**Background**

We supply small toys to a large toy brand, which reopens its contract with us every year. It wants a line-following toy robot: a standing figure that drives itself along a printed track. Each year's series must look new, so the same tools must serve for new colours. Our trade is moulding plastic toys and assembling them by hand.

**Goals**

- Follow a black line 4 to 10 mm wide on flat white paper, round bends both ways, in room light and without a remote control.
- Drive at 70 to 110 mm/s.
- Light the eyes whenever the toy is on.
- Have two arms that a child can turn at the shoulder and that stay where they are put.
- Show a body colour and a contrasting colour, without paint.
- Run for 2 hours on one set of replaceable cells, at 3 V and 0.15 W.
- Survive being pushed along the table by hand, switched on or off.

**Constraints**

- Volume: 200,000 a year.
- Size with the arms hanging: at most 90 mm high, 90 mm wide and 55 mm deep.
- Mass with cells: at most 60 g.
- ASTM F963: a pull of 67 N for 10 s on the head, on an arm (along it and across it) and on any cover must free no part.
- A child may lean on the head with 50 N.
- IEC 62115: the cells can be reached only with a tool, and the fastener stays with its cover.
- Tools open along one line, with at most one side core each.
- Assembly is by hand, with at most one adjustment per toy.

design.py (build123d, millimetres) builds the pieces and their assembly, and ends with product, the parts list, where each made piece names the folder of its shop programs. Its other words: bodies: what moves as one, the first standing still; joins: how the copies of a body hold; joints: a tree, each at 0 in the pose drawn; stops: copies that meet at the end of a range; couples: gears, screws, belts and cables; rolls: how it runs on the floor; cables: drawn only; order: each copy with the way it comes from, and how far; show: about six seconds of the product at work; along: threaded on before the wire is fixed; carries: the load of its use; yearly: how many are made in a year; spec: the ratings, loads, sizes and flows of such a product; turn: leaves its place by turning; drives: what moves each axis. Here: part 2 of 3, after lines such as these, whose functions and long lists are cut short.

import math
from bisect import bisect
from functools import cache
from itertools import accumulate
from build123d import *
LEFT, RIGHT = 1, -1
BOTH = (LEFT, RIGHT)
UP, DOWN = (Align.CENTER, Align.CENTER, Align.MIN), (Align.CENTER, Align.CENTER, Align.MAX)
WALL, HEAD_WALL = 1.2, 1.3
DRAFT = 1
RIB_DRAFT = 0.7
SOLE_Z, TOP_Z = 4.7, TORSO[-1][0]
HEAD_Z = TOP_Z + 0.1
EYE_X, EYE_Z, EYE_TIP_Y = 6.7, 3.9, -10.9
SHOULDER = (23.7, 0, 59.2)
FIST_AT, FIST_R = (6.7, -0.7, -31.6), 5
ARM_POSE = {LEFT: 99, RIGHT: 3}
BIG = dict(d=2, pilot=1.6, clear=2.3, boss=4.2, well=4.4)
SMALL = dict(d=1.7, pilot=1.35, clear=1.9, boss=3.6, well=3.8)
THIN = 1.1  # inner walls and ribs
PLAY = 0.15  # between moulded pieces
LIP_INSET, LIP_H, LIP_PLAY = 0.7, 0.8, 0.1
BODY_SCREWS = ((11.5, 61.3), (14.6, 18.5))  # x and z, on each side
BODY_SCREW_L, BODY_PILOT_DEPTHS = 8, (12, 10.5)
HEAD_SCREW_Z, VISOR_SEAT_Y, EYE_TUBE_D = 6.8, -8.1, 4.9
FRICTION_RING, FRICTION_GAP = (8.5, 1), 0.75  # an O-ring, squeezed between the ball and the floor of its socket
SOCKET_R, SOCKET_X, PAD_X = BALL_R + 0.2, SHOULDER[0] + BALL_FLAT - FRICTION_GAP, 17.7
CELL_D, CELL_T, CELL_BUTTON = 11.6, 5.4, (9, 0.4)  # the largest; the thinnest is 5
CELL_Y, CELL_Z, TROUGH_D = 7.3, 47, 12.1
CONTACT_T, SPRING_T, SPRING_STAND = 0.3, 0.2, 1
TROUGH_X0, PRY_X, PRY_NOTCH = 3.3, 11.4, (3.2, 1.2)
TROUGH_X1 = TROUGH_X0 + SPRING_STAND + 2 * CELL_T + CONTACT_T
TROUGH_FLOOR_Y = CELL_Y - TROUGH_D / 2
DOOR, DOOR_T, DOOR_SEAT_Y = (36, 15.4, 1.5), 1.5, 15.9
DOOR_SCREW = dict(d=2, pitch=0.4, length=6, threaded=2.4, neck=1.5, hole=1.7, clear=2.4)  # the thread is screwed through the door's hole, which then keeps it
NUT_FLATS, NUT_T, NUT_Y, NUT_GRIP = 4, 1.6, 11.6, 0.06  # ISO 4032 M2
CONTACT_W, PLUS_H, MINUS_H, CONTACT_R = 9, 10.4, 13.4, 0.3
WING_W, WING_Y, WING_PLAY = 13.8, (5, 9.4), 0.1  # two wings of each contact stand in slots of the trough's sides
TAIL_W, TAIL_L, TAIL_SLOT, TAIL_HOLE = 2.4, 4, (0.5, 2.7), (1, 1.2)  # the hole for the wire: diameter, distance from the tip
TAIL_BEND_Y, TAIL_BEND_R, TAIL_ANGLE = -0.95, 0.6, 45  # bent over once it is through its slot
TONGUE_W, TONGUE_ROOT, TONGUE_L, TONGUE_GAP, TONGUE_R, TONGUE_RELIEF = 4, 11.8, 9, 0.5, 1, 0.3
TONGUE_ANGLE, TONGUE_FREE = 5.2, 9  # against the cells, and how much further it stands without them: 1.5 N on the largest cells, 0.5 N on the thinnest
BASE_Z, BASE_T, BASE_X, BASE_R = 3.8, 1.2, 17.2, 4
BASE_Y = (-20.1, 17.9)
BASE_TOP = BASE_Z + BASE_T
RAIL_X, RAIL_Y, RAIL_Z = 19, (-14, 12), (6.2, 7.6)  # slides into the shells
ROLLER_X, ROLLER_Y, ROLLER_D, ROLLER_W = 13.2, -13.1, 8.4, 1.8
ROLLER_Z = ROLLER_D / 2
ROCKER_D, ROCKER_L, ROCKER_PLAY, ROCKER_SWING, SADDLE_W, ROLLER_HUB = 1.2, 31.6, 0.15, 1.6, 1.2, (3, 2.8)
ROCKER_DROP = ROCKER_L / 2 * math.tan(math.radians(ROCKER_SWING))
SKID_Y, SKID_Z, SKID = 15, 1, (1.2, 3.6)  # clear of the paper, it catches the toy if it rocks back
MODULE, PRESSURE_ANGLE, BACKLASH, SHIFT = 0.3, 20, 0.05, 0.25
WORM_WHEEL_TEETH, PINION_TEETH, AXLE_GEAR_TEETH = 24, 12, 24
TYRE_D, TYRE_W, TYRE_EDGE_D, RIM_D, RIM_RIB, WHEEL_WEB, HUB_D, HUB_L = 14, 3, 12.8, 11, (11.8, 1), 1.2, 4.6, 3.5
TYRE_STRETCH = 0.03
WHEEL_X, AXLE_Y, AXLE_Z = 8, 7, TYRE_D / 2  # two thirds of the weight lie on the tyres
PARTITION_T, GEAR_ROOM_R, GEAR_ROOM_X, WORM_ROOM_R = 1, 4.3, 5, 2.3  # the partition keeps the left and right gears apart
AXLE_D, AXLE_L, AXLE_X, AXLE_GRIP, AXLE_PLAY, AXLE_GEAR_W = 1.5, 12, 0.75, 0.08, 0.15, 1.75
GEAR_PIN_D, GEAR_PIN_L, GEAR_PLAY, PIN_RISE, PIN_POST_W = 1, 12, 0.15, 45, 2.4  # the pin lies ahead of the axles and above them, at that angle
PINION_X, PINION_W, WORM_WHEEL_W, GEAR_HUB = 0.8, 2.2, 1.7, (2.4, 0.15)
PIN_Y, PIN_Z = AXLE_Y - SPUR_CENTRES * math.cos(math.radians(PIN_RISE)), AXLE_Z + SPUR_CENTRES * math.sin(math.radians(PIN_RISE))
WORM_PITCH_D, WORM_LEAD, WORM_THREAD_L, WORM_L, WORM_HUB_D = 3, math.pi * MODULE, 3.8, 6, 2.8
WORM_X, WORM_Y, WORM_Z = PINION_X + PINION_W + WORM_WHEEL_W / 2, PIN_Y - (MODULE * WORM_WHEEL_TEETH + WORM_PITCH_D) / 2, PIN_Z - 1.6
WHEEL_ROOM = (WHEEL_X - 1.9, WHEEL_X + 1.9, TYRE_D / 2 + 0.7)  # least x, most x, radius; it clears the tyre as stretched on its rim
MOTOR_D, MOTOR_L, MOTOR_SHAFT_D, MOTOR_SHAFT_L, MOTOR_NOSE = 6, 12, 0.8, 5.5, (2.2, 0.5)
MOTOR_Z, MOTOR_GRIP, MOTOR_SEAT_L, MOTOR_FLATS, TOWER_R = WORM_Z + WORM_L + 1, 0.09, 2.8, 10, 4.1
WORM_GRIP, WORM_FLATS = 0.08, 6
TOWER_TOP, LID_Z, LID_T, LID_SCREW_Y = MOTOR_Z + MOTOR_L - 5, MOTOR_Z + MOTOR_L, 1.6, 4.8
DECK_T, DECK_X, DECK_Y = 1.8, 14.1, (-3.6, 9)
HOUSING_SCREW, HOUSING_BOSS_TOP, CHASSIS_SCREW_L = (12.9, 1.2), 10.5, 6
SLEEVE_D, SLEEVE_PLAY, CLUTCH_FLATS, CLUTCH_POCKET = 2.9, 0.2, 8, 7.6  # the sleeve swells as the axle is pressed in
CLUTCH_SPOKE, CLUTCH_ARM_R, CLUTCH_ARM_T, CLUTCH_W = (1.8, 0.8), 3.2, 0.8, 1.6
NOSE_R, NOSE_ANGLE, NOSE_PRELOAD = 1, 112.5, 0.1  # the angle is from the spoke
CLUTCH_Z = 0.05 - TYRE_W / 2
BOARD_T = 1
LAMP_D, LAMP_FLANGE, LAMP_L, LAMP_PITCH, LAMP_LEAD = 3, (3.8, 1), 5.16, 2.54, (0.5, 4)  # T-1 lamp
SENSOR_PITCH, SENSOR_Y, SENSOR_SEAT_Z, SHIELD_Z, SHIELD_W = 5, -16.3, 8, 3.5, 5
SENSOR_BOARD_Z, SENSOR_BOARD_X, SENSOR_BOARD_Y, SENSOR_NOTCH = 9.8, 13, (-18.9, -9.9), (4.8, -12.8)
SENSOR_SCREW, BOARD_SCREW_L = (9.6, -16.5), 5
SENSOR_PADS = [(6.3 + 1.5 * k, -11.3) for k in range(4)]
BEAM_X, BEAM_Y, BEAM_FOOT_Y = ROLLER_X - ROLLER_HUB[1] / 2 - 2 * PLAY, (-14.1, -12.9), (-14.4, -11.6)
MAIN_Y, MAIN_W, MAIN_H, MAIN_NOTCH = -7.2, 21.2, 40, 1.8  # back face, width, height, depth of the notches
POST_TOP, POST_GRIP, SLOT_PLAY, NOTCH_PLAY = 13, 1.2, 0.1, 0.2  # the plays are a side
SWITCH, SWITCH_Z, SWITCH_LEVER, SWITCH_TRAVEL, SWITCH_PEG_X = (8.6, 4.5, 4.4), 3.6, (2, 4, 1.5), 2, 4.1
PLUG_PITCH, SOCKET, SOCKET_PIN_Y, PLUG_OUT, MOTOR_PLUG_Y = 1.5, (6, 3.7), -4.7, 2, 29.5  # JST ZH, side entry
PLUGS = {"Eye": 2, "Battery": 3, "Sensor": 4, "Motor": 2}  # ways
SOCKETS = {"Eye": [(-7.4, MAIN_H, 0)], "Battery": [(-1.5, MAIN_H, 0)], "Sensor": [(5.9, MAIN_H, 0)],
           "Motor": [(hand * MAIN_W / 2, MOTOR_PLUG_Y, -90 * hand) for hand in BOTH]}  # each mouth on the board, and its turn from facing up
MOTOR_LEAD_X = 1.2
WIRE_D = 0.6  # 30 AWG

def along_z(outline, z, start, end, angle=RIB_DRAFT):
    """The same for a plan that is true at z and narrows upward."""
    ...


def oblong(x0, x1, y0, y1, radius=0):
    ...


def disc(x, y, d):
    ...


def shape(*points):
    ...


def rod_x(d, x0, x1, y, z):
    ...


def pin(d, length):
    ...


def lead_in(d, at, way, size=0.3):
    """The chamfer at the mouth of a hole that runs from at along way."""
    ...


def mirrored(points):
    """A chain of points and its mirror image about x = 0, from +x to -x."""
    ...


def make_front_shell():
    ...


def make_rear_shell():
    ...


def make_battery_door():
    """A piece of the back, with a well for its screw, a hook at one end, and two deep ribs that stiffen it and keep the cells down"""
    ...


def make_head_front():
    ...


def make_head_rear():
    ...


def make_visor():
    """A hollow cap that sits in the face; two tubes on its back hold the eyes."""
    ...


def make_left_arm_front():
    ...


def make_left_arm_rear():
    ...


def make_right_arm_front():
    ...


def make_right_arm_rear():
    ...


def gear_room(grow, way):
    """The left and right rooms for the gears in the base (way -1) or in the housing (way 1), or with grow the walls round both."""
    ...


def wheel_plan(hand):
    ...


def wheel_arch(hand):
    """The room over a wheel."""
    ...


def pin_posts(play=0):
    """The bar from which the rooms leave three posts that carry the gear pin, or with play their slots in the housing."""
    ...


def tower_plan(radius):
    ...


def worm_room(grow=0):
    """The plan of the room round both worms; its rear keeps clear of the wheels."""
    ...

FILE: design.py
def shaft_seats():
    """The seats of the two axles and of the gear pin, half in the base plate and half in the housing."""
    axles = [rod_x(AXLE_D + AXLE_PLAY, hand * GEAR_ROOM_X / 2, hand * (AXLE_X + AXLE_L + 0.3), AXLE_Y, AXLE_Z) for hand in BOTH]
    return [*axles, rod_x(GEAR_PIN_D - 0.04, -WHEEL_X, WHEEL_X, PIN_Y, PIN_Z)]


def rocker_slot(x0, x1, drop, wall=0):
    """A round-bottomed slot in which the rollers' axle can sink by drop, or with wall the keeper under it."""
    r = (ROCKER_D + ROCKER_PLAY) / 2 + wall
    floor = ROLLER_Z - ROCKER_D / 2 - drop - wall
    with BuildPart() as slot:
        with BuildSketch(Plane.YZ.offset(min(x0, x1))):
            add(oblong(ROLLER_Y - r, ROLLER_Y + r, floor, 10, r))
        extrude(amount=abs(x1 - x0))
        split(bisect_by=Plane.XY.offset(BASE_Z + 0.5 if wall else BASE_TOP + 0.1), keep=Keep.BOTTOM)
    return slot.part


def screw_boss(x, y, foot, top, depth):
    with BuildPart() as boss:
        add(along_z(disc(x, y, SMALL["boss"]), top, foot, top))
        add(along_z(disc(x, y, SMALL["pilot"]), top, top - depth, top + 1, -0.5), mode=Mode.SUBTRACT)
        add(lead_in(SMALL["pilot"], (x, y, top), (0, 0, -1), 0.2), mode=Mode.SUBTRACT)
    return boss.part


def make_base_plate():
    """The black tray under the feet. Only its underside shows."""
    slot_end, keeper = ROCKER_L / 2 + 0.25, 0.95
    with BuildPart() as base:
        add(along_z(oblong(-BASE_X, BASE_X, *BASE_Y, BASE_R), RAIL_Z[1], BASE_Z, RAIL_Z[1], -DRAFT))
        add(along_z(oblong(-RAIL_X, RAIL_X, *RAIL_Y, 1), RAIL_Z[1], *RAIL_Z, -DRAFT))
        add(along_z(oblong(THIN - BASE_X, BASE_X - THIN, BASE_Y[0] + THIN, BASE_Y[1] - THIN, BASE_R - THIN), BASE_TOP, BASE_TOP, 9, -DRAFT), mode=Mode.SUBTRACT)
        with BuildSketch(Plane.YZ):  # tail skid
            add(oblong(SKID_Y - SKID[1] / 2, SKID_Y + SKID[1] / 2, SKID_Z, 2 * BASE_Z, SKID[1] / 2))
            add(oblong(0, 20, BASE_Z, 20), mode=Mode.SUBTRACT)
        extrude(amount=SKID[0] / 2, both=True)
        # lower half of the gearbox
        add(gear_room(1, -1).split(Plane.XY.offset(AXLE_Z), Keep.BOTTOM))
        add(along_z(oblong(-WHEEL_ROOM[0], WHEEL_ROOM[0], WORM_Y, AXLE_Y + GEAR_ROOM_R + THIN), AXLE_Z, BASE_Z + 0.5, AXLE_Z))
        add(along_z(tower_plan(TOWER_R), AXLE_Z, BASE_Z + 0.5, AXLE_Z))
        add(pin_posts())
        add(along_z(worm_room(), AXLE_Z, BASE_TOP, AXLE_Z + 1, -DRAFT), mode=Mode.SUBTRACT)
        add(gear_room(0, -1), mode=Mode.SUBTRACT)
        add(rocker_slot(-1.5, 1.5, 0, keeper))
        for hand in BOTH:
            add(along_z(oblong(hand * WHEEL_ROOM[1], hand * DECK_X, AXLE_Y - 1.8, AXLE_Y + 1.8), AXLE_Z, BASE_Z + 0.5, AXLE_Z))  # outer bearing
            add(along_z(wheel_plan(hand), AXLE_Z, 1, AXLE_Z + 0.01, -RIB_DRAFT), mode=Mode.SUBTRACT)
            add(screw_boss(hand * HOUSING_SCREW[0], HOUSING_SCREW[1], BASE_TOP, HOUSING_BOSS_TOP, HOUSING_BOSS_TOP - BASE_TOP))
            add(screw_boss(hand * SENSOR_SCREW[0], SENSOR_SCREW[1], BASE_TOP, SENSOR_BOARD_Z, SENSOR_BOARD_Z - BASE_TOP))
            add(along_z(oblong(hand * SENSOR_SCREW[0] - THIN, hand * SENSOR_SCREW[0] + THIN, BASE_Y[0] + 0.5, SENSOR_SCREW[1] - 1.2), BASE_TOP, BASE_TOP, RAIL_Z[1] - 0.3))
            # a roller's slot, and the keeper on which that end of its axle stops
            add(rocker_slot(hand * (SENSOR_SCREW[0] - 1), hand * (slot_end + keeper), ROCKER_DROP, keeper))
            add(rocker_slot(hand * 1.5, hand * slot_end, ROCKER_DROP), mode=Mode.SUBTRACT)
            for w, r in ((ROLLER_W / 2 + 0.25, ROLLER_Z + 0.3), (ROLLER_HUB[1] / 2 + PLAY, ROLLER_HUB[0] / 2 + 0.3)):
                add(along_z(oblong(hand * (ROLLER_X - w), hand * (ROLLER_X + w), ROLLER_Y - r, ROLLER_Y + r, 0.3), BASE_Z, 1, BASE_TOP + 0.5, -DRAFT), mode=Mode.SUBTRACT)
            # slotted post of the main board
            edge = MAIN_W / 2 + 1.5 * SLOT_PLAY
            add(along_z(oblong(hand * (edge - POST_GRIP), hand * (edge + THIN + 0.1), MAIN_Y - BOARD_T - THIN - 0.1, MAIN_Y + THIN + 0.1), POST_TOP, BASE_TOP, POST_TOP))
            slot = oblong(hand * (edge - 3), hand * edge, MAIN_Y - BOARD_T - SLOT_PLAY, MAIN_Y + SLOT_PLAY)
            add(along_z(slot, BASE_TOP, BASE_TOP, POST_TOP + 1, -0.55), mode=Mode.SUBTRACT)
            add(along_z(slot, POST_TOP - 0.8, POST_TOP - 0.8, POST_TOP + 0.1, -25), mode=Mode.SUBTRACT)
        add(rocker_slot(-2, 2, 0.05), mode=Mode.SUBTRACT)
        add(shaft_seats(), mode=Mode.SUBTRACT)
        add(along_z(shield_plan(0.1), BASE_Z, 2, BASE_TOP + 0.5, -DRAFT), mode=Mode.SUBTRACT)
        reach, y = (SWITCH_LEVER[0] + SWITCH_TRAVEL + 1) / 2, MAIN_Y - BOARD_T - SWITCH[2] / 2
        add(along_z(oblong(-reach, reach, y - 1, y + 1, 0.4), BASE_Z, 3, BASE_TOP + 0.5, -DRAFT), mode=Mode.SUBTRACT)
    return base.part


def make_drive_housing():
    """Upper half of the gearbox: a parted hood over the gears, two motor sockets, and an arm round each wheel to its outer bearing"""
    deck_top, hood_top = AXLE_Z + DECK_T, PIN_Z + GEAR_ROOM_R
    with BuildPart() as housing:
        add(along_z(oblong(-DECK_X, DECK_X, *DECK_Y, 1.5), AXLE_Z, AXLE_Z, deck_top, DRAFT))
        add(gear_room(THIN, 1))
        add(along_z(tower_plan(TOWER_R), TOWER_TOP, AXLE_Z, TOWER_TOP))
        add(along_z(oblong(-THIN / 2, THIN / 2, WORM_Y + 3, LID_SCREW_Y - 1.2), LID_Z, hood_top, LID_Z))
        add(screw_boss(0, LID_SCREW_Y, hood_top - 1, LID_Z, CHASSIS_SCREW_L))
        for hand in BOTH:
            x, y = hand * HOUSING_SCREW[0], HOUSING_SCREW[1]  # a cup that fits over the base's boss, and a rib that ties it to the tower
            add(along_z(oblong(hand * WHEEL_ROOM[0], x, y - 3, y - 1.7), HOUSING_BOSS_TOP + 0.6, deck_top, HOUSING_BOSS_TOP + 0.6))
            add(wheel_arch(hand), mode=Mode.SUBTRACT)
            add(along_z(disc(x, y, SMALL["boss"] + 2 * THIN), HOUSING_BOSS_TOP, AXLE_Z, HOUSING_BOSS_TOP + THIN))
            add(along_z(disc(x, y, SMALL["boss"] + PLAY), HOUSING_BOSS_TOP, AXLE_Z - 1, HOUSING_BOSS_TOP), mode=Mode.SUBTRACT)
            add(lead_in(SMALL["boss"] + 0.2, (x, y, AXLE_Z), (0, 0, 1), 0.2), mode=Mode.SUBTRACT)
            add(along_z(disc(x, y, SMALL["clear"]), HOUSING_BOSS_TOP, AXLE_Z, 13, -DRAFT), mode=Mode.SUBTRACT)
            with BuildSketch(Plane.XZ.offset(-WORM_Y)):  # a motor's socket: a hole for the worm, and a drafted mouth with play
                way, free, seat_top = WORM_PITCH_D / 2 + MODULE + 0.3, MOTOR_D / 2 + 0.12, MOTOR_Z + MOTOR_SEAT_L
                add(shape(*((hand * WORM_X + r, z) for r, z in ((0, AXLE_Z), (way - 0.1, AXLE_Z), (way, MOTOR_Z), (way, seat_top - 1), (free - 0.3, seat_top - 0.4), (free, seat_top),
                                                                (free + 0.08, TOWER_TOP - 0.3), (free + 0.3, TOWER_TOP + 0.1), (0, TOWER_TOP + 0.1)))))
            revolve(axis=Axis((hand * WORM_X, WORM_Y, 0), (0, 0, 1)), mode=Mode.SUBTRACT)
            with BuildSketch(Plane.XY.offset(MOTOR_Z)):  # its seat has flats that crush on the can
                with Locations((hand * WORM_X, WORM_Y)):
                    RegularPolygon((MOTOR_D - MOTOR_GRIP) / 2, MOTOR_FLATS, major_radius=False, rotation=9)
            extrude(amount=MOTOR_SEAT_L, mode=Mode.SUBTRACT)
        add(gear_room(0, 1), mode=Mode.SUBTRACT)
        add(along_z(worm_room(), AXLE_Z, AXLE_Z - 1, MOTOR_Z - THIN - 0.2), mode=Mode.SUBTRACT)
        add(pin_posts(SLOT_PLAY), mode=Mode.SUBTRACT)
        add(shaft_seats(), mode=Mode.SUBTRACT)
    return housing.part


def make_motor_lid():
    """Holds both motors down; its two prongs go into the main board's notches"""
    edge = MAIN_W / 2
    with BuildPart() as lid:
        with BuildSketch() as plan:
            add(shape(*mirrored(((3, LID_SCREW_Y + 2.6), (WORM_X + TOWER_R, WORM_Y + 3), (edge, MAIN_Y + 2.4), (edge, MAIN_Y - 1.8), (edge - MAIN_NOTCH + 0.4, MAIN_Y - 1.8),
                                 (edge - MAIN_NOTCH + 0.4, MAIN_Y + SLOT_PLAY)))))
            fillet(plan.vertices().filter_by(lambda v: v.Y > MAIN_Y + 1), 2)
            for hand in BOTH:  # ways for the motors' leads
                add(oblong(hand * WORM_X - 2, hand * WORM_X + 2, MAIN_Y - 4, WORM_Y + 1.6, 2), mode=Mode.SUBTRACT)
            add(disc(0, LID_SCREW_Y, SMALL["clear"]), mode=Mode.SUBTRACT)
        extrude(amount=LID_T, dir=(0, 0, 1))
    return lid.part


def shield_plan(grow=0):
    r = SHIELD_W / 2 + grow
    return oblong(-SENSOR_PITCH - r, SENSOR_PITCH + r, SENSOR_Y - r, SENSOR_Y + r, r)


def make_light_shield():
    """Three tubes for the emitter and the receivers, and a beam over the rollers' axle with the saddle on which that rocks"""
    with BuildPart() as shield:
        add(along_z(shield_plan(), BASE_TOP, SHIELD_Z, BASE_TOP, -DRAFT))
        add(along_z(shield_plan(), BASE_TOP, BASE_TOP, SENSOR_SEAT_Z, DRAFT))
        add(along_z(oblong(-BEAM_X, BEAM_X, *BEAM_FOOT_Y, 0.4), BASE_TOP, BASE_TOP, BASE_TOP + BASE_T, DRAFT))
        add(along_z(oblong(0.4 - BEAM_X, BEAM_X - 0.4, *BEAM_Y), BASE_TOP + BASE_T, BASE_TOP + BASE_T, SENSOR_BOARD_Z))
        add(along_z(oblong(-SADDLE_W / 2, SADDLE_W / 2, ROLLER_Y - ROCKER_D / 2, ROLLER_Y + ROCKER_D / 2), BASE_TOP, ROLLER_Z + 0.3, BASE_TOP, -DRAFT))
        add(rod_x(ROCKER_D + 0.1, -BEAM_X, BEAM_X, ROLLER_Y, ROLLER_Z - 0.05), mode=Mode.SUBTRACT)
        for hand in BOTH:  # room for the axle to rise
            add(rod_x(ROCKER_D + PLAY, hand * 2, hand * ROLLER_X, ROLLER_Y, ROLLER_Z + ROCKER_DROP), mode=Mode.SUBTRACT)
        for k in (-1, 0, 1):
            add(along_z(disc(k * SENSOR_PITCH, SENSOR_Y, LAMP_D + 0.1), SHIELD_Z, 3, 9, -RIB_DRAFT), mode=Mode.SUBTRACT)
    return shield.part


# ---------------------------------------------------------------- running gear, each about its own z

def make_roller():
    with BuildPart() as roller:
        Cylinder(ROLLER_D / 2, ROLLER_W)
        fillet(roller.edges().filter_by(GeomType.CIRCLE), 0.7)
        Cylinder(ROLLER_HUB[0] / 2, ROLLER_HUB[1])
        Hole((ROCKER_D + ROCKER_PLAY) / 2)
        chamfer([e for end in (0, -1) for e in roller.edges().group_by(Axis.Z)[end]], 0.15)
    return roller.part


def make_roller_axle():
    """Straight spring wire, cut and chamfered"""
    return pin(ROCKER_D, ROCKER_L)


def teeth(count, shift=0):
    """An involute gear with a tooth on +y"""
    pitch_r, alpha = MODULE * count / 2, math.radians(PRESSURE_ANGLE)
    base_r, tip_r, root_r = pitch_r * math.cos(alpha), pitch_r + MODULE * (1 + shift), pitch_r - MODULE * (1.25 - shift)
    involute = lambda r: math.tan(a := math.acos(min(base_r / r, 1))) - a
    half = lambda r: (MODULE * (math.pi / 2 + 2 * shift * math.tan(alpha)) - BACKLASH) / (2 * pitch_r) + involute(pitch_r) - involute(r)
    flank = (base_r, (base_r + tip_r) / 2, tip_r)
    with BuildSketch() as gear:
        with BuildLine():
            for k in range(count):
                middle = math.pi / 2 + 2 * math.pi * k / count
                at = lambda r, way, ahead=0: Vector(r, 0).rotate(Axis.Z, math.degrees(middle + way * half(r) + ahead * 2 * math.pi / count))
                ThreePointArc(*(at(r, -1) for r in flank))
                Line(at(tip_r, -1), at(tip_r, 1))
                ThreePointArc(*(at(r, 1) for r in flank[::-1]))
                Polyline(at(base_r, 1), at(root_r, 1), at(root_r, -1, 1), at(base_r, -1, 1))
        make_face()
    return gear.sketch


def make_axle_gear():
    with BuildPart() as gear:
        extrude(teeth(AXLE_GEAR_TEETH, -SHIFT), AXLE_GEAR_W, dir=(0, 0, 1))
        Hole((AXLE_D - AXLE_GRIP) / 2)
        add(lead_in(AXLE_D - AXLE_GRIP, (0, 0, AXLE_GEAR_W), (0, 0, -1), 0.2), mode=Mode.SUBTRACT)
    return gear.part


def make_reduction_gear():
    """Pinion and worm wheel in one, with a thrust boss at each end."""
    with BuildPart() as gear:
        extrude(teeth(PINION_TEETH, SHIFT), PINION_W, dir=(0, 0, 1))
        extrude(Plane.XY.offset(PINION_W) * teeth(WORM_WHEEL_TEETH), WORM_WHEEL_W, dir=(0, 0, 1))
        with Locations((0, 0, -GEAR_HUB[1])):
            Cylinder(GEAR_HUB[0] / 2, PINION_W + WORM_WHEEL_W + 2 * GEAR_HUB[1], align=UP)
        Hole((GEAR_PIN_D + GEAR_PLAY) / 2)
    return gear.part


def make_worm():
    """Single start, right-handed, with a plain hub on top"""
    tip_r, root_r, lean = WORM_PITCH_D / 2 + MODULE, WORM_PITCH_D / 2 - 1.25 * MODULE, math.tan(math.radians(PRESSURE_ANGLE))
    half = lambda r: WORM_LEAD / 4 + BACKLASH / 4 + (r - WORM_PITCH_D / 2) * lean
    with BuildPart() as turn:
        with BuildSketch(Plane.XZ):
            add(shape(*((r, way * half(r)) for r, way in ((root_r, -1), (tip_r + 0.1, -1), (tip_r + 0.1, 1), (root_r, 1)))))
        sweep(path=Edge.make_helix(WORM_LEAD, WORM_LEAD, WORM_PITCH_D / 2), is_frenet=True)
    with BuildPart() as worm:
        Cylinder(tip_r, WORM_THREAD_L, align=UP)
        for k in range(-3, 3):
            add(turn.part.moved(Location((0, 0, PIN_Z - WORM_Z + k * WORM_LEAD), (0, 0, 90))), mode=Mode.SUBTRACT)
        with Locations((0, 0, WORM_THREAD_L)):
            Cylinder(WORM_HUB_D / 2, WORM_L - WORM_THREAD_L, align=UP)
        with BuildSketch():  # the bore has flats that crush on the shaft
            RegularPolygon((MOTOR_SHAFT_D - WORM_GRIP) / 2, WORM_FLATS, major_radius=False)
        extrude(amount=WORM_L, mode=Mode.SUBTRACT)
        add(lead_in(MOTOR_SHAFT_D - WORM_GRIP, (0, 0, WORM_L), (0, 0, -1), 0.2), mode=Mode.SUBTRACT)
    return worm.part


def make_wheel():
    """Hub, web and rim, with the clutch's octagon in its inner face; a rib round the rim keeps the tyre on"""
    bore, rim, rib, w = (SLEEVE_D + SLEEVE_PLAY) / 2, RIM_D / 2, RIM_RIB[0] / 2, TYRE_W / 2
    half = ((rim - 0.2, w), (rim, w - 0.2), (rim, RIM_RIB[1] / 2), (rib, RIM_RIB[1] / 2 - 0.2))
    with BuildPart() as wheel:
        with BuildSketch(Plane.XZ):
            add(shape((0, w), *half, *((r, -z) for r, z in half[::-1]), (0, -w)))
        revolve(axis=Axis.Z)
        with BuildSketch(Plane.XY.offset(-w)):
            RegularPolygon(CLUTCH_POCKET / 2, CLUTCH_FLATS, major_radius=False, rotation=180 / CLUTCH_FLATS)
        extrude(amount=TYRE_W - WHEEL_WEB, mode=Mode.SUBTRACT)
        chamfer(wheel.faces().sort_by(Axis.Z)[0].inner_wires()[0].edges(), 0.2)
        hub_z = CLUTCH_Z + CLUTCH_SPOKE[1] + 0.1
        with Locations((0, 0, hub_z)):
            Cylinder(HUB_D / 2, HUB_L / 2 - hub_z, align=UP)
        Hole(bore)
        add(lead_in(2 * bore, (0, 0, hub_z), (0, 0, 1), 0.15), mode=Mode.SUBTRACT)
    return wheel.part


def make_clutch():
    """A sleeve for the axle's knurl, on which the wheel can turn, and a spoke with two springy arms that end in noses"""
    nose = (CLUTCH_POCKET / 2 - NOSE_R) / math.cos(math.pi / CLUTCH_FLATS) + NOSE_PRELOAD
    inner, outer = CLUTCH_ARM_R - CLUTCH_ARM_T / 2, CLUTCH_ARM_R + CLUTCH_ARM_T / 2
    with BuildPart() as clutch:
        with BuildSketch(Plane.XY.offset(CLUTCH_Z)):
            with BuildLine():
                CenterArc((0, 0), outer, -NOSE_ANGLE, 2 * NOSE_ANGLE)
                Polyline(Vector(outer, 0).rotate(Axis.Z, NOSE_ANGLE), (0, 0), Vector(outer, 0).rotate(Axis.Z, -NOSE_ANGLE))
            make_face()
            with Locations(*(Vector(nose, 0).rotate(Axis.Z, way * NOSE_ANGLE) for way in (-1, 1))):
                Circle(NOSE_R)
            Circle(inner, mode=Mode.SUBTRACT)
        extrude(amount=CLUTCH_W)
        with BuildSketch(Plane.XY.offset(CLUTCH_Z)):
            Rectangle(CLUTCH_ARM_R, CLUTCH_SPOKE[0], align=(Align.MIN, Align.CENTER))
        extrude(amount=CLUTCH_SPOKE[1])
        add(pin(SLEEVE_D, HUB_L).moved(Location((0, 0, -HUB_L / 2))))
        Hole((AXLE_D - AXLE_GRIP) / 2)
        add(lead_in(AXLE_D - AXLE_GRIP, (0, 0, HUB_L / 2), (0, 0, -1), 0.15), mode=Mode.SUBTRACT)
    return clutch.part


def make_tyre():
    """Its bore is under size, so that it grips the rim"""
    bore, w = RIM_D / 2 * (1 - TYRE_STRETCH), TYRE_W / 2
    half = ((bore + (RIM_RIB[0] - RIM_D) / 2, RIM_RIB[1] / 2 - 0.18), (bore, RIM_RIB[1] / 2 + 0.04), (bore, w), (TYRE_EDGE_D / 2, w))
    with BuildPart() as tyre:
        with BuildSketch(Plane.XZ):
            with BuildLine():
                Polyline(*((r, -z) for r, z in half[::-1]), *half)
                ThreePointArc(half[-1], (TYRE_D / 2, 0), (TYRE_EDGE_D / 2, -w))
            make_face()
        revolve(axis=Axis.Z)
    return tyre.part


def make_axle():
    """Drawn plain: the header knurls it under the gear and the clutch"""
    return pin(AXLE_D, AXLE_L)


def make_gear_pin():
    return pin(GEAR_PIN_D, GEAR_PIN_L)


# ---------------------------------------------------------------- contacts and boards

def contact_outline(height):
    """A plate with two wings and a solder tail; y = 0 is the bottom of the trough"""
    w, t, shoulder = CONTACT_W / 2, TAIL_W / 2, TROUGH_D / 2 - math.sqrt((TROUGH_D / 2) ** 2 - (CONTACT_W / 2) ** 2)
    tip, (foot, top) = WING_W / 2, WING_Y
    wing = ((TROUGH_D / 2 - 0.4, foot), (tip - 0.4, foot), (tip, foot + 0.8), (tip, top), (w, top))
    return mirrored(((t - 0.4, -TAIL_L), (t, -TAIL_L + 0.8), (t, 0.3), (w, shoulder), *wing, (w, height)))


def flat_contact(height, thickness):
    with BuildPart() as contact:
        with BuildSketch() as plate:
            add(shape(*contact_outline(height)))
            fillet(plate.vertices(), CONTACT_R)
            add(disc(0, TAIL_HOLE[1] - TAIL_L, TAIL_HOLE[0]), mode=Mode.SUBTRACT)
        extrude(amount=thickness, dir=(0, 0, 1))
    return contact.part


def tail_turn(thickness):
    """The axis of the tail's bend, the length of strip in the bend, and the move that takes the flat tail to where it is bent."""
    axis, used = Axis((0, TAIL_BEND_Y, -TAIL_BEND_R), (1, 0, 0)), math.radians(TAIL_ANGLE) * (TAIL_BEND_R + thickness / 2)
    return axis, used, Location(axis.position, (TAIL_ANGLE, 0, 0)) * Location(Vector(0, used, 0) - axis.position)


def tail_bent(blank, thickness):
    """A contact with its tail bent over behind the trough's floor"""
    axis, used, move = tail_turn(thickness)
    with BuildPart() as contact:
        add(blank.split(Plane.XZ.offset(-TAIL_BEND_Y), Keep.BOTTOM))
        revolve(contact.faces().sort_by(Axis.Y)[0], axis, TAIL_ANGLE)
        add(blank.split(Plane.XZ.offset(used - TAIL_BEND_Y), Keep.TOP).moved(move))
    return contact.part


def minus_blank():
    """The plate with a lanced tongue that presses on the cells"""
    a, mid_r = math.radians(TONGUE_ANGLE), TONGUE_R + SPRING_T / 2
    with BuildPart() as contact:
        add(flat_contact(MINUS_H, SPRING_T))
        extrude(oblong(-TONGUE_W / 2 - TONGUE_GAP, TONGUE_W / 2 + TONGUE_GAP, TONGUE_ROOT - TONGUE_L - TONGUE_GAP, TONGUE_ROOT), 1, both=True, mode=Mode.SUBTRACT)
        with Locations(*mirrored([((TONGUE_W + TONGUE_GAP) / 2, TONGUE_ROOT)])):
            Box(TONGUE_GAP, 2 * TONGUE_RELIEF, 1, mode=Mode.SUBTRACT)
        with BuildSketch(Plane.YZ):
            with BuildLine():
                bent = lambda r, angle: Vector(TONGUE_ROOT - r * math.sin(angle), SPRING_T + TONGUE_R - r * math.cos(angle))
                run = Vector(-math.cos(a), math.sin(a)) * (TONGUE_L - mid_r * a)
                for r in (TONGUE_R, TONGUE_R + SPRING_T):
                    ThreePointArc(bent(r, 0), bent(r, a / 2), bent(r, a))
                    Line(bent(r, a), bent(r, a) + run)
                Line(bent(TONGUE_R, 0), bent(TONGUE_R + SPRING_T, 0))
                Line(bent(TONGUE_R, a) + run, bent(TONGUE_R + SPRING_T, a) + run)
            make_face()
        extrude(amount=TONGUE_W / 2, both=True)
    return contact.part


def make_plus_contact():
    return tail_bent(flat_contact(PLUS_H, CONTACT_T), CONTACT_T)


def make_minus_contact():
    return tail_bent(minus_blank(), SPRING_T)


def sensor_board_outline():
    (y0, y1), x, (notch_x, notch_y) = SENSOR_BOARD_Y, SENSOR_BOARD_X, SENSOR_NOTCH
    with BuildSketch() as outline:
        add(shape(*mirrored(((x, y0), (x, y1), (notch_x, y1), (notch_x, notch_y)))))
        fillet(outline.vertices(), 0.8)
    return outline.sketch


SENSOR_LEADS = [(k * SENSOR_PITCH, SENSOR_Y + way * LAMP_PITCH / 2) for k in (-1, 0, 1) for way in (-1, 1)]
LEAD_HOLE, WIRE_HOLE, PIN_HOLE, PEG_HOLE = 0.9, 0.7, 0.7, 1.5


def make_sensor_board():
    """Lies over the light shield, and backs its beam"""
    with BuildPart() as board:
        extrude(sensor_board_outline(), BOARD_T, dir=(0, 0, 1))
        for d, places in ((SMALL["clear"], mirrored([SENSOR_SCREW])), (LEAD_HOLE, SENSOR_LEADS), (WIRE_HOLE, SENSOR_PADS)):
            with Locations(*places):
                Hole(d / 2)
    return board.part


def main_board_outline():
    y = LID_Z + LID_T / 2 - BASE_TOP
    with BuildSketch() as outline:
        add(oblong(-MAIN_W / 2, MAIN_W / 2, 0, MAIN_H, 0.6))
        for hand in BOTH:
            add(oblong(hand * (MAIN_W / 2 - MAIN_NOTCH), hand * MAIN_W, y - LID_T / 2 - NOTCH_PLAY, y + LID_T / 2 + NOTCH_PLAY, 0.5), mode=Mode.SUBTRACT)
    return outline.sketch


def ways(count):
    return [(k - (count - 1) / 2) * PLUG_PITCH for k in range(count)]


def socket_pins(count, x, y, turn):
    return [tuple(Vector(x, y) + Vector(dx, SOCKET_PIN_Y).rotate(Axis.Z, turn))[:2] for dx in ways(count)]


SOCKET_PINS = {name: [socket_pins(PLUGS[name], *mouth) for mouth in mouths] for name, mouths in SOCKETS.items()}
SWITCH_PINS, SWITCH_PEGS = [(k * SWITCH_TRAVEL, SWITCH_Z) for k in (-1, 0, 1)], mirrored([(SWITCH_PEG_X, SWITCH_Z)])


def make_main_board():
    """Stands upright in front of the motors, with the switch at its foot, the motors' plugs at its sides and the others at its top"""
    with BuildPart() as board:
        extrude(main_board_outline(), BOARD_T, dir=(0, 0, 1))
        for d, places in ((LEAD_HOLE, SWITCH_PINS), (PEG_HOLE, SWITCH_PEGS), (PIN_HOLE, [at for sockets in SOCKET_PINS.values() for pins in sockets for at in pins])):
            with Locations(*places):
                Hole(d / 2)
    return board.part


# ---------------------------------------------------------------- bought parts

CLIPPED = BOARD_T + 0.8  # pins are clipped after soldering


def make_screw(d, length):
    """Thread-forming pan head screw with a cross recess."""
    with BuildPart() as screw:
        with BuildSketch(Plane.XZ):
            add(shape((0, -length), (0.1 * d, -length), (d / 2, 0.8 * d - length), (d / 2, 0), (0.95 * d, 0), (0.95 * d, 0.48 * d), (0.65 * d, 0.83 * d), (0, 0.83 * d)))
        revolve(axis=Axis.Z)
        with BuildSketch(Plane.XY.offset(0.83 * d)):
            Rectangle(d, 0.22 * d)
            Rectangle(0.22 * d, d)
        extrude(amount=-0.5 * d, mode=Mode.SUBTRACT)
    return screw.part

def make_door_screw():
    """Captive M2 screw with the pan head of ISO 7045: only its end is threaded."""
    r, neck, length, threaded = DOOR_SCREW["d"] / 2, DOOR_SCREW["neck"] / 2, DOOR_SCREW["length"], DOOR_SCREW["threaded"]
    with BuildPart() as screw:
        with BuildSketch(Plane.XZ):
            add(shape((0, -length), (neck, -length), (r, r - neck - length), (r, threaded - length), (neck, threaded - length), (neck, 0), (2 * r, 0), (2 * r, r), (1.3 * r, 1.6 * r), (0, 1.6 * r)))
        revolve(axis=Axis.Z)
        with BuildSketch(Plane.XY.offset(1.6 * r)):
            Rectangle(2 * r, 0.44 * r)
            Rectangle(0.44 * r, 2 * r)
        extrude(amount=-r, mode=Mode.SUBTRACT)
    return screw.part


def make_door_nut():
    with BuildPart() as nut:
        Cylinder(NUT_FLATS / math.sqrt(3), NUT_T, align=UP)
        chamfer(nut.edges().filter_by(GeomType.CIRCLE), 0.25)
        with BuildSketch():
            RegularPolygon(NUT_FLATS / 2, 6, major_radius=False)
        extrude(amount=NUT_T, mode=Mode.INTERSECT)
        Hole(DOOR_SCREW["d"] / 2)
    return nut.part


def make_lamp(legs=LAMP_LEAD[1]):
    """T-1 package of the eyes, the emitter and the receivers."""
    with BuildPart() as lamp:
        Cylinder(LAMP_D / 2, LAMP_L, align=UP)
        fillet(lamp.edges().sort_by(Axis.Z)[-1], LAMP_D / 2 - 0.02)
        Cylinder(LAMP_FLANGE[0] / 2, LAMP_FLANGE[1], align=UP)
        with GridLocations(LAMP_PITCH, 0, 2, 1):
            Box(LAMP_LEAD[0], LAMP_LEAD[0], legs, align=DOWN)
    return lamp.part


def make_friction_ring():
    with BuildPart() as ring:
        Torus(sum(FRICTION_RING) / 2, FRICTION_RING[1] / 2)
    return ring.part


def make_cell():
    """LR44: the minus button is at z = 0."""
    with BuildPart() as cell:
        with Locations((0, 0, CELL_BUTTON[1])):
            Cylinder(CELL_D / 2, CELL_T - CELL_BUTTON[1], align=UP)
        fillet(cell.edges().filter_by(GeomType.CIRCLE), 0.4)
        Cylinder(CELL_BUTTON[0] / 2, CELL_BUTTON[1], align=UP)
    return cell.part


def make_motor_can():
    with BuildPart() as can:
        Cylinder(MOTOR_D / 2, MOTOR_L, align=DOWN)
        fillet(can.edges().group_by(Axis.Z)[-1], 0.4)
        Cylinder(MOTOR_NOSE[0] / 2, MOTOR_NOSE[1], align=UP)
        with Locations((0, 0, -MOTOR_L)):
            Cylinder(MOTOR_D / 2 - 0.5, 0.8, mode=Mode.SUBTRACT)  # the brush cap lies inside the rim
        with Locations((0, 0, MOTOR_NOSE[1])):
            Cylinder(MOTOR_SHAFT_D / 2 + 0.03, MOTOR_L - 2.4, align=DOWN, mode=Mode.SUBTRACT)
    return can.part


def make_motor_shaft():
    with BuildPart() as shaft:
        with Locations((0, 0, MOTOR_SHAFT_L)):
            Cylinder(MOTOR_SHAFT_D / 2, MOTOR_SHAFT_L + MOTOR_L - 3, align=DOWN)
        chamfer(shaft.edges().group_by(Axis.Z)[-1], 0.1)
    return shaft.part


def make_switch_body():
    """Right-angle slide switch, seated on z = 0, with its lever toward -y."""
    with BuildPart() as body:
        Box(*SWITCH, align=UP)
        with Locations((0, -SWITCH[1] / 2, SWITCH[2] / 2)):
            Box(SWITCH_LEVER[0] + SWITCH_TRAVEL, 2, SWITCH_LEVER[2] + 0.2, mode=Mode.SUBTRACT)
        with GridLocations(SWITCH_TRAVEL, 0, 3, 1):
            Box(0.6, 0.4, CLIPPED, align=DOWN)
        with GridLocations(2 * SWITCH_PEG_X, 0, 2, 1):
            Box(0.3, 1.1, CLIPPED, align=DOWN)
    return body.part


def make_switch_lever():
    """Drawn at the off end of its travel."""
    with BuildPart() as lever:
        with Locations((-SWITCH_TRAVEL / 2, 0.95 - SWITCH[1] / 2, SWITCH[2] / 2)):
            Box(SWITCH_LEVER[0], SWITCH_LEVER[1] + 0.95, SWITCH_LEVER[2], align=(Align.CENTER, Align.MAX, Align.CENTER))
    return lever.part


def plug_nose(count, grip=0):
    """The keyed part of a plug, from the socket's mouth at y = 0 inward."""
    with BuildPart() as nose:
        with Locations((0, -2, SOCKET[1] / 2)):
            Box(count * PLUG_PITCH + 0.5 + grip, 4, 2.3 + grip)
            with Locations((0, 0, 1.3)):
                Box(1, 4, 0.4)
    return nose.part


def make_socket(count):
    with BuildPart() as socket:
        Box((count + 1) * PLUG_PITCH, *SOCKET, align=(Align.CENTER, Align.MAX, Align.MIN))
        add(plug_nose(count), mode=Mode.SUBTRACT)
        with Locations(*((x, SOCKET_PIN_Y) for x in ways(count))):
            Cylinder(0.25, CLIPPED, align=DOWN)
    return socket.part


def make_plug(count):
    with BuildPart() as plug:
        add(plug_nose(count, 0.05))
        with Locations((0, PLUG_OUT / 2, SOCKET[1] / 2)):
            Box((count + 1) * PLUG_PITCH, PLUG_OUT, 3)
        with Locations(*((x, PLUG_OUT, SOCKET[1] / 2) for x in ways(count))):
            Box(1, 1, 1.2, mode=Mode.SUBTRACT)
    return plug.part


# ---------------------------------------------------------------- assembly

def across(hand, x, y, z):
    """A place whose z points outward on that side."""
    return Location((hand * x, y, z), (0, hand * 90, 0))


def shoulder(hand):
    return Location((hand * SHOULDER[0], *SHOULDER[1:]), (-ARM_POSE[hand], 0, 0))


def from_behind(x, y, z):
    return Location((x, y, z), (-90, 0, 0))


def on_main_board(x, y, turn=0, z=BOARD_T):
    return Location((0, MAIN_Y, BASE_TOP), (90, 0, 0)) * Location((x, y, z), (0, 0, turn))


def motor_place(hand):
    return Location((hand * WORM_X, WORM_Y, MOTOR_Z), (180, 0, 0))


def plus_place(hand):
    return across(-hand, -TROUGH_X1, TROUGH_FLOOR_Y, CELL_Z)


def minus_place(hand):
    return across(hand, TROUGH_X0, TROUGH_FLOOR_Y, CELL_Z)


def sensor_place(k):
    return Location((k * SENSOR_PITCH, SENSOR_Y, SENSOR_SEAT_Z + LAMP_FLANGE[1]), (180, 0, 90))


HEAD_PLACE = Location((0, 0, HEAD_Z))
EYE_BACK_Y = EYE_TIP_Y + LAMP_L

if __name__ == "__main__":
    lamp, cell, roller, axle, wheel, tyre, friction_ring = make_lamp(), make_cell(), make_roller(), make_axle(), make_wheel(), make_tyre(), make_friction_ring()
    clutch, axle_gear, reduction_gear, worm, can, shaft = make_clutch(), make_axle_gear(), make_reduction_gear(), make_worm(), make_motor_can(), make_motor_shaft()
    plus, minus, sensor = make_plus_contact(), make_minus_contact(), make_lamp(SENSOR_BOARD_Z + CLIPPED - SENSOR_SEAT_Z - LAMP_FLANGE[1])
    body_screw, small_screw, short_screw = make_screw(BIG["d"], BODY_SCREW_L), make_screw(SMALL["d"], CHASSIS_SCREW_L), make_screw(SMALL["d"], BOARD_SCREW_L)
    assembly = Compound(children=[
        Location() * make_front_shell(),  # Front shell-1
        Location() * make_rear_shell(),  # Rear shell-1
        Location() * make_battery_door(),  # Battery door-1
        HEAD_PLACE * make_head_front(),  # Head front-1
        HEAD_PLACE * make_head_rear(),  # Head rear-1
        HEAD_PLACE * make_visor(),  # Visor-1
        *[HEAD_PLACE * Location((hand * EYE_X, EYE_BACK_Y, EYE_Z), (90, 0, 0)) * lamp for hand in BOTH],  # Eye LED
        shoulder(LEFT) * make_left_arm_front(),  # Left arm front-1
        shoulder(LEFT) * make_left_arm_rear(),  # Left arm rear-1
        shoulder(RIGHT) * make_right_arm_front(),  # Right arm front-1
        shoulder(RIGHT) * make_right_arm_rear(),  # Right arm rear-1
        *[across(hand, SOCKET_X + FRICTION_GAP / 2, *SHOULDER[1:]) * friction_ring for hand in BOTH],  # Friction ring
        Location() * make_base_plate(),  # Base plate-1
        Location() * make_drive_housing(),  # Drive housing-1
        Location((0, 0, LID_Z)) * make_motor_lid(),  # Motor lid-1
        Location() * make_light_shield(),  # Light shield-1
        across(LEFT, -ROCKER_L / 2, ROLLER_Y, ROLLER_Z) * make_roller_axle(),  # Roller axle-1
        *[across(hand, ROLLER_X, ROLLER_Y, ROLLER_Z) * roller for hand in BOTH],  # Roller
        *[across(hand, AXLE_X, AXLE_Y, AXLE_Z) * axle for hand in BOTH],  # Axle
        *[across(hand, AXLE_X, AXLE_Y, AXLE_Z) * axle_gear for hand in BOTH],  # Axle gear
        *[across(hand, WHEEL_X, AXLE_Y, AXLE_Z) * clutch for hand in BOTH],  # Clutch
        *[across(hand, WHEEL_X, AXLE_Y, AXLE_Z) * wheel for hand in BOTH],  # Wheel
        *[across(hand, WHEEL_X, AXLE_Y, AXLE_Z) * tyre for hand in BOTH],  # Tyre
        across(LEFT, -GEAR_PIN_L / 2, PIN_Y, PIN_Z) * make_gear_pin(),  # Gear pin-1
        *[across(hand, PINION_X, PIN_Y, PIN_Z) * reduction_gear for hand in BOTH],  # Reduction gear
        *[Location((hand * WORM_X, WORM_Y, WORM_Z)) * worm for hand in BOTH],  # Worm
        *[motor_place(hand) * can for hand in BOTH],  # Motor can
        *[motor_place(hand) * shaft for hand in BOTH],  # Motor shaft
        Location((0, 0, SENSOR_BOARD_Z)) * make_sensor_board(),  # Sensor board-1
        sensor_place(0) * sensor,  # Infrared emitter-1
        *[sensor_place(hand) * sensor for hand in BOTH],  # Phototransistor
        on_main_board(0, 0, z=0) * make_main_board(),  # Main board-1
        on_main_board(0, SWITCH_Z) * make_switch_body(),  # Switch body-1
        on_main_board(0, SWITCH_Z) * make_switch_lever(),  # Switch lever-1
        *[on_main_board(*mouth) * make_socket(PLUGS["Eye"]) for mouth in SOCKETS["Eye"]],  # Eye socket
        *[on_main_board(*mouth) * make_plug(PLUGS["Eye"]) for mouth in SOCKETS["Eye"]],  # Eye plug
        *[on_main_board(*mouth) * make_socket(PLUGS["Battery"]) for mouth in SOCKETS["Battery"]],  # Battery socket
        *[on_main_board(*mouth) * make_plug(PLUGS["Battery"]) for mouth in SOCKETS["Battery"]],  # Battery plug
        *[on_main_board(*mouth) * make_socket(PLUGS["Sensor"]) for mouth in SOCKETS["Sensor"]],  # Sensor socket
        *[on_main_board(*mouth) * make_plug(PLUGS["Sensor"]) for mouth in SOCKETS["Sensor"]],  # Sensor plug
        *[on_main_board(*mouth) * make_socket(PLUGS["Motor"]) for mouth in SOCKETS["Motor"]],  # Motor socket
        *[on_main_board(*mouth) * make_plug(PLUGS["Motor"]) for mouth in SOCKETS["Motor"]],  # Motor plug
        *[plus_place(hand) * plus for hand in BOTH],  # Plus contact
        *[minus_place(hand) * minus for hand in BOTH],  # Minus contact
        *[across(hand, TROUGH_X0 + SPRING_STAND + k * CELL_T, CELL_Y, CELL_Z) * cell for hand in BOTH for k in (0, 1)],  # Cell
        *[from_behind(hand * x, LIP_H + WALL, z) * body_screw for x, z in BODY_SCREWS for hand in BOTH],  # Body screw
        from_behind(0, DOOR_SEAT_Y + THIN, CELL_Z) * make_door_screw(),  # Door screw-1
        from_behind(0, NUT_Y, CELL_Z) * Location((0, 0, 0), (0, 0, 90)) * make_door_nut(),  # Door nut-1
        HEAD_PLACE * from_behind(0, LIP_H + WALL, HEAD_SCREW_Z) * small_screw,  # Head screw-1
        *[Location((hand * HOUSING_SCREW[0], HOUSING_SCREW[1], HOUSING_BOSS_TOP + THIN)) * small_screw for hand in BOTH],  # Housing screw
        Location((0, LID_SCREW_Y, LID_Z + LID_T)) * small_screw,  # Lid screw-1
        *[Location((hand * SENSOR_SCREW[0], SENSOR_SCREW[1], SENSOR_BOARD_Z + BOARD_T)) * short_screw for hand in BOTH],  # Board screw
    ])


# ---------------------------------------------------------------- wiring

ALONG = {"+x": (1, 0, 0), "-x": (-1, 0, 0), "+y": (0, 1, 0), "-y": (0, -1, 0), "+z": (0, 0, 1), "-z": (0, 0, -1)}


def wire(colour, *points):
    """A lead through points (x, y, z) or (x, y, z, way); without a way it heads from the point before to the point after."""
    through = []
    for k, p in enumerate(points):
        way = ALONG[p[3]] if p[3:] else (Vector(*points[min(k + 1, len(points) - 1)][:3]) - Vector(*points[max(k - 1, 0)][:3])).normalized()
        through.append(["body", list(p[:3]), list(way)])
    return {"d": WIRE_D, "finish": f"{colour} plastic", "through": through}


PLUG_Y, PLUG_Z = MAIN_Y - BOARD_T - SOCKET[1] / 2, BASE_TOP + MAIN_H + PLUG_OUT - 0.5
PLUG_X = {name: [x for x, _ in pins[0]] for name, pins in SOCKET_PINS.items()}
PLUS_EYE, MINUS_EYE = ({hand: tuple((place(hand) * tail_turn(t)[2] * Location((0, TAIL_HOLE[1] - TAIL_L, t / 2))).position) for hand in BOTH}
                       for place, t in ((plus_place, CONTACT_T), (minus_place, SPRING_T)))
LEG_Y, LEG_Z, ANODE_X, CATHODE_X = EYE_BACK_Y + LAMP_LEAD[1], HEAD_Z + EYE_Z, EYE_X - LAMP_PITCH / 2, EYE_X + LAMP_PITCH / 2


def battery_leads():
    """Each hangs in a loop behind the main board, which gives the slack to work its plug."""
    right, middle, left = PLUG_X["Battery"]
    into = lambda x: ((x, PLUG_Y, PLUG_Z + 4, "-z"), (x, PLUG_Y, PLUG_Z, "-z"))
    loop = lambda hand: ((*PLUS_EYE[hand], "-y"), (hand * 17.4, -4.4, 43, "-z"), (hand * 14.6, -4.4, 39, "-x" if hand == LEFT else "+x"), (hand * 11.8, -4.6, 43, "+z"), (hand * 11, -6.5, 50))
    return [wire("red", *loop(LEFT), (5, -9, 56, "-x"), *into(left)),
            wire("red", *loop(RIGHT), (-7, -12.4, 55, "+x"), *into(right)),
            wire("black", (*MINUS_EYE[RIGHT], "-y"), (middle, -4.6, 43, "-z"), (1, -4.6, 37, "+x"), (3.5, -4.6, 43, "+z"), (0.5, -5, 50.5), (middle, -7.5, 53.5, "-y"), *into(middle)),
            wire("black", MINUS_EYE[LEFT], MINUS_EYE[RIGHT])]


def motor_leads():
    """Each pair rises through the lid, and bends round the edge of the main board into its plug."""
    top, mouth, leads = LID_Z - 0.4, MAIN_W / 2 + PLUG_OUT - 0.5, []
    for (hand, out, back), pins in zip(((LEFT, "+x", "-x"), (RIGHT, "-x", "+x")), SOCKET_PINS["Motor"]):
        for colour, (_, y) in zip(("red", "blue"), pins):
            x, z = hand * (WORM_X - math.copysign(MOTOR_LEAD_X, y - MOTOR_PLUG_Y)), BASE_TOP + y
            leads.append(wire(colour, (x, WORM_Y, top, "+z"), (x, WORM_Y, top + 3, "+z"), (hand * 9, WORM_Y - 1, z, out), (hand * (mouth + 3.4), MAIN_Y - 0.2, z, "-y"),
                              (hand * (mouth + 0.8), PLUG_Y, z, back), (hand * mouth, PLUG_Y, z, back)))
    return leads


def sensor_leads():
    """They rise as a bundle through the left leg, and pass in front of the left motor's plug."""
    front, waist = PLUG_Y - 4.4, [(MAIN_W / 2 + dx, MAIN_Y - BOARD_T - dy) for dx, dy in ((-1.1, 0.6), (-0.4, 1), (0.3, 1), (1, 0.9))]
    return [wire(colour, (*pad, SENSOR_BOARD_Z + BOARD_T, "+z"), (*flat, 19, "+z"), (*flat, 24.5, "+z"), (end + 2, front + 1.6, 31.5), (end, front, 39, "+z"), (end, front, PLUG_Z + 1.5, "+z"),
                 (end, PLUG_Y - 2.2, PLUG_Z + 3.7, "+y"), (end, PLUG_Y, PLUG_Z + 1.5, "-z"), (end, PLUG_Y, PLUG_Z, "-z"))
            for colour, pad, flat, end in zip(("red", "yellow", "yellow", "black"), SENSOR_PADS, waist, PLUG_X["Sensor"])]


def eye_leads():
    minus, plus = PLUG_X["Eye"]
    rise = lambda x, neck_x: ((x, PLUG_Y, PLUG_Z, "+z"), (x, PLUG_Y + 0.6, 52), (neck_x - 2.5, -4, 59), (neck_x, 0, TOP_Z - 3.5, "+z"), (neck_x, 0, HEAD_Z + 0.3, "+z"))
    link = lambda x, y: ((x, LEG_Y, LEG_Z, "+y"), (x - 3.4, y, LEG_Z - 1, "-x"), (3.4 - x, y, LEG_Z - 1, "-x"), (-x, LEG_Y, LEG_Z, "-y"))
    return [wire("red", *rise(plus, 1.6), (ANODE_X, LEG_Y, LEG_Z, "+x")), wire("black", *rise(minus, -2.4), (-CATHODE_X, LEG_Y, LEG_Z, "-x")),
            wire("red", *link(ANODE_X, 1.6)), wire("black", *link(CATHODE_X, 3))]


# ---------------------------------------------------------------- product

PURPLE, BLACK = "#a468dc plastic", "#1c1c1e plastic"
MOTOR = "coreless motor 6 x 12, shaft 0.8, 3 V, 9000 rpm, 30 ohm"
SLIDE_SWITCH = "SK12D07 side-lever slide switch, SPDT, 0.3 A, pins clipped"
SIDES = ((LEFT, "left", 1), (RIGHT, "right", 2))
RIGHT_FIST = (shoulder(RIGHT) * Location((-FIST_AT[0], *FIST_AT[1:]))).position
ABOVE, BEHIND, AHEAD = [0, 0, 1], [0, 1, 0], [0, -1, 0]
CONNECTORS = [(f"{name} plug-{n + 1}", f"{name} socket-{n + 1}") for name, mouths in SOCKETS.items() for n in range(len(mouths))]


def made(name, material, finish, **more):
    return {name: {"folder": name.lower().replace(" ", "_"), "material": material, "finish": finish, **more}}


def put(copies, way=None, travel=20, **more):
    return {"put": [copies] if isinstance(copies, str) else copies, **({"from": way, "travel": travel} if way else {}), **more}


def both(name):
    return [f"{name}-1", f"{name}-2"]


def hinge(name, at, axis=(1, 0, 0), **more):
    return {"name": name, "type": "hinge", "on": "body", "moves": name, "at": list(at), "axis": list(axis), **more}


product = {
    "name": "Line-following toy robot",
    "yearly": 200000,
    "pieces": {
        **made("Front shell", "ABS", PURPLE), **made("Rear shell", "ABS", PURPLE, set=True), **made("Battery door", "PC", PURPLE),
        **made("Head front", "ABS", PURPLE), **made("Head rear", "ABS", PURPLE), **made("Visor", "ABS", "#050506 plastic"),
        **made("Left arm front", "PC", BLACK), **made("Left arm rear", "PC", BLACK), **made("Right arm front", "PC", BLACK), **made("Right arm rear", "PC", BLACK),
        **made("Base plate", "ABS", BLACK), **made("Drive housing", "ABS", BLACK), **made("Motor lid", "ABS", BLACK), **made("Light shield", "ABS", BLACK),
        **made("Roller", "acetal (POM)", BLACK), **made("Wheel", "PA6", BLACK), **made("Tyre", "TPE", "black rubber"), **made("Clutch", "acetal (POM)", "white plastic", flexible=True),
        **made("Worm", "acetal (POM)", "white plastic"), **made("Reduction gear", "PA6", "#e8dfc0 plastic"), **made("Axle gear", "acetal (POM)", "white plastic"),
        **made("Axle", "cold-heading steel C10C", "nickel"), **made("Roller axle", "stainless spring steel 301", "steel"),
        **made("Plus contact", "brass C260", "nickel", set=True), **made("Minus contact", "stainless spring steel 301", "nickel", flexible=True, set=True),
        **made("Sensor board", "FR4", "green plastic"),
        **made("Main board", "FR4", "#c9a04e plastic"),
        "Friction ring": {"bought": f"ORING {FRICTION_RING[0]}x{FRICTION_RING[1]}", "material": "silicone rubber, 40 Shore A"},
        "Gear pin": {"bought": f"ISO2338 {GEAR_PIN_D}x{GEAR_PIN_L}"},
        "Motor can": {"bought": MOTOR, "material": "steel, nickel plated", "finish": "nickel", "grams": 1.33},
        "Motor shaft": {"bought": MOTOR, "material": "stainless steel", "finish": "steel", "grams": 0.07},
        "Eye LED": {"bought": "LED 3", "finish": "#0f7a3c plastic"},
        "Infrared emitter": {"bought": "infrared LED 3 mm, 940 nm, 1.2 V 20 mA", "material": "epoxy", "finish": "clear", "grams": 0.1},
        "Phototransistor": {"bought": "phototransistor 3 mm, 940 nm, daylight filter, one gain bin (2 to 1)", "material": "epoxy", "finish": "black plastic", "grams": 0.1},
        "Switch body": {"bought": SLIDE_SWITCH, "material": "zinc steel", "finish": "zinc steel", "grams": 0.37},
        "Switch lever": {"bought": SLIDE_SWITCH, "material": "pom", "finish": "black plastic", "grams": 0.04},
        **{f"{name} {part}": {"bought": f"JST ZH {kind}, {count} ways, 1.5 mm pitch, 1 A", "material": "PA66", "finish": "white plastic", "grams": 0.03 * (count + 1)}
           for name, count in PLUGS.items() for part, kind in (("socket", "side entry header"), ("plug", "crimp plug"))},
        "Cell": {"bought": "LR44 alkaline button cell, 1.5 V, 0.12 Ah", "material": "steel", "finish": "nickel", "grams": 1.95},
        "Body screw": {"bought": f"TAPPING {BIG['d']}x{BODY_SCREW_L}"},
        "Door screw": {"bought": f"captive pan head screw M{DOOR_SCREW['d']} x {DOOR_SCREW['length']}, necked shank", "material": "steel", "finish": "nickel", "grams": 0.2,
                       "threads": [{"male": True, "d": DOOR_SCREW["d"], "pitch": DOOR_SCREW["pitch"], "from": [0, 0, DOOR_SCREW["threaded"] - DOOR_SCREW["length"]], "to": [0, 0, -DOOR_SCREW["length"]]}]},
        "Door nut": {"bought": f"ISO4032 M{DOOR_SCREW['d']}"},
        **{name: {"bought": f"TAPPING {SMALL['d']}x{CHASSIS_SCREW_L}"} for name in ("Head screw", "Housing screw", "Lid screw")},
        "Board screw": {"bought": f"TAPPING {SMALL['d']}x{BOARD_SCREW_L}"},
    },
    "bodies": {
        "body": ["Front shell-1"],
        **{f"{side} arm": [f"{side.title()} arm front-1", f"{side.title()} arm rear-1", f"Friction ring-{n}"] for _, side, n in SIDES},
        **{f"{side} wheel": [f"Axle-{n}", f"Axle gear-{n}", f"Clutch-{n}", f"Wheel-{n}", f"Tyre-{n}"] for _, side, n in SIDES},
        **{f"{side} gear": [f"Reduction gear-{n}"] for _, side, n in SIDES},
        **{f"{side} rotor": [f"Motor shaft-{n}", f"Worm-{n}"] for _, side, n in SIDES},
        "rocker": ["Roller axle-1"],
        **{f"{side} roller": [f"Roller-{n}"] for _, side, n in SIDES},
        "switch": ["Switch lever-1"],
    },
    "joins": [
        *([f"{side.title()} arm front-1", f"{side.title()} arm rear-1", "glue"] for _, side, n in SIDES),
        *([f"{a}-{n}", f"{b}-{n}", "press"] for _, _, n in SIDES for a, b in (("Axle", "Axle gear"), ("Axle", "Clutch"), ("Wheel", "Tyre"), ("Motor shaft", "Worm"))),  # the tyre is stretched on
        *([f"Clutch-{n}", f"Wheel-{n}", "clamp"] for _, _, n in SIDES),
        *([copy, "Drive housing-1", "press"] for copy in both("Motor can")),
        ["Door nut-1", "Rear shell-1", "stake"],
        ["Visor-1", "Head front-1", "glue"],
        *([copy, "Visor-1", "glue"] for copy in both("Eye LED")),
        *([copy, "Sensor board-1", "solder"] for copy in ("Infrared emitter-1", *both("Phototransistor"))),
        *([copy, "Main board-1", "solder"] for copy in ("Switch body-1", *(socket for _, socket in CONNECTORS))),
        *([plug, socket, "press"] for plug, socket in CONNECTORS),  # a friction lock that unplugs
        *([copy, "Rear shell-1", "stake"] for copy in (*both("Plus contact"), *both("Minus contact"))),  # the tails are bent over, not peened
    ],
    "joints": [
        *(hinge(f"{side} arm", (hand * SHOULDER[0], *SHOULDER[1:]), (-1, 0, 0), holds_by=[f"Friction ring-{n}", "Front shell-1"]) for hand, side, n in SIDES),
        *(hinge(f"{side} wheel", (hand * WHEEL_X, AXLE_Y, AXLE_Z)) for hand, side, _ in SIDES),
        *(hinge(f"{side} gear", (hand * WORM_X, PIN_Y, PIN_Z)) for hand, side, _ in SIDES),
        *(hinge(f"{side} rotor", (hand * WORM_X, WORM_Y, MOTOR_Z), ABOVE) for hand, side, _ in SIDES),
        hinge("rocker", (0, ROLLER_Y, ROLLER_Z), BEHIND, range=[-ROCKER_SWING, ROCKER_SWING], holds_by="load"),
        *(hinge(f"{side} roller", (hand * ROLLER_X, ROLLER_Y, ROLLER_Z), on="rocker") for hand, side, _ in SIDES),
        {"name": "switch", "type": "slide", "on": "body", "moves": "switch", "at": list(on_main_board(0, SWITCH_Z, z=BOARD_T + SWITCH[2] / 2).position), "axis": [1, 0, 0],
         "range": [0, SWITCH_TRAVEL]},
    ],
    "stops": [{"joint": "switch", "at": at, "between": ["Switch lever-1", "Switch body-1"]} for at in (0, SWITCH_TRAVEL)],
    "couples": [
        *({"follows": f"{side} gear", "drive": f"{side} wheel", "ratio": -AXLE_GEAR_TEETH / PINION_TEETH, "between": [f"Reduction gear-{n}", f"Axle gear-{n}"]} for _, side, n in SIDES),
        *({"follows": f"{side} rotor", "drive": f"{side} gear", "ratio": WORM_WHEEL_TEETH, "between": [f"Worm-{n}", f"Reduction gear-{n}"]} for _, side, n in SIDES),
    ],
    # On the loaded rail of 2.5 V each motor gives 0.03 mN m at 18 mA and 0.17 mN m stalled; a third of 48 times that reaches the wheel, at 125 rpm or 90 mm/s.
    # There is no brake: the worm locks a wheel whose motor is off. Its clutch slips at 4 to 9 mN m, long before a tooth yields.
    "drives": [{"joint": f"{side} wheel", "by": [f"Motor can-{n}", f"Motor shaft-{n}"], "rated": 0.0005, "peak": 0.0027, "speed": 750, "brake": False} for _, side, n in SIDES],
    "rolls": {"along": AHEAD, "wheels": [[f"{side} {kind}", f"{name}-{n}"] for kind, name in (("wheel", "Tyre"), ("roller", "Roller")) for _, side, n in SIDES]},
    # Supply: one rail from two pairs of LR44 cells, 3 V idle and 2.5 V at the running 50 mA; 0.13 A with both motors stalled.
    #   Cells to J1 of the main board: a red lead from each plus contact, one black lead from the linked minus contacts. D3 and D4 join the pairs, so that a flat
    #   or reversed pair is never charged; the resettable fuse F1 (0.2 A) follows them. SW1, the only stop, breaks the plus.
    #   Left and right motor: Q1 and Q2 (0.8 A) switch their minus, with flyback diodes D1 and D2; each motor's red and blue leads plug into J4 or J5.
    #: sensor board to J2 by four leads. U1 stops a motor while its receiver gets under 0.6 of the other's light;
    #   the trimmer RV1 evens out the two receivers.
    #   Eyes (6 mA, in parallel): J3 by a red and a black lead through the neck. There are no brakes, encoders or fans.
    "cables": [*battery_leads(), *motor_leads(), *sensor_leads(), *eye_leads()],
    "order": [
        put("Base plate-1"),
        {"group": "rollers", "steps": [put("Roller axle-1"), *(put(f"Roller-{n}", [hand, 0, 0], 8) for hand, _, n in SIDES)]},
        put("@rollers", ABOVE),
        put("Light shield-1", ABOVE),
        {"group": "sensor", "steps": [put("Sensor board-1"), put(["Infrared emitter-1", *both("Phototransistor")], [0, 0, -1], 10)]},
        put("@sensor", ABOVE),
        put(both("Board screw"), ABOVE),
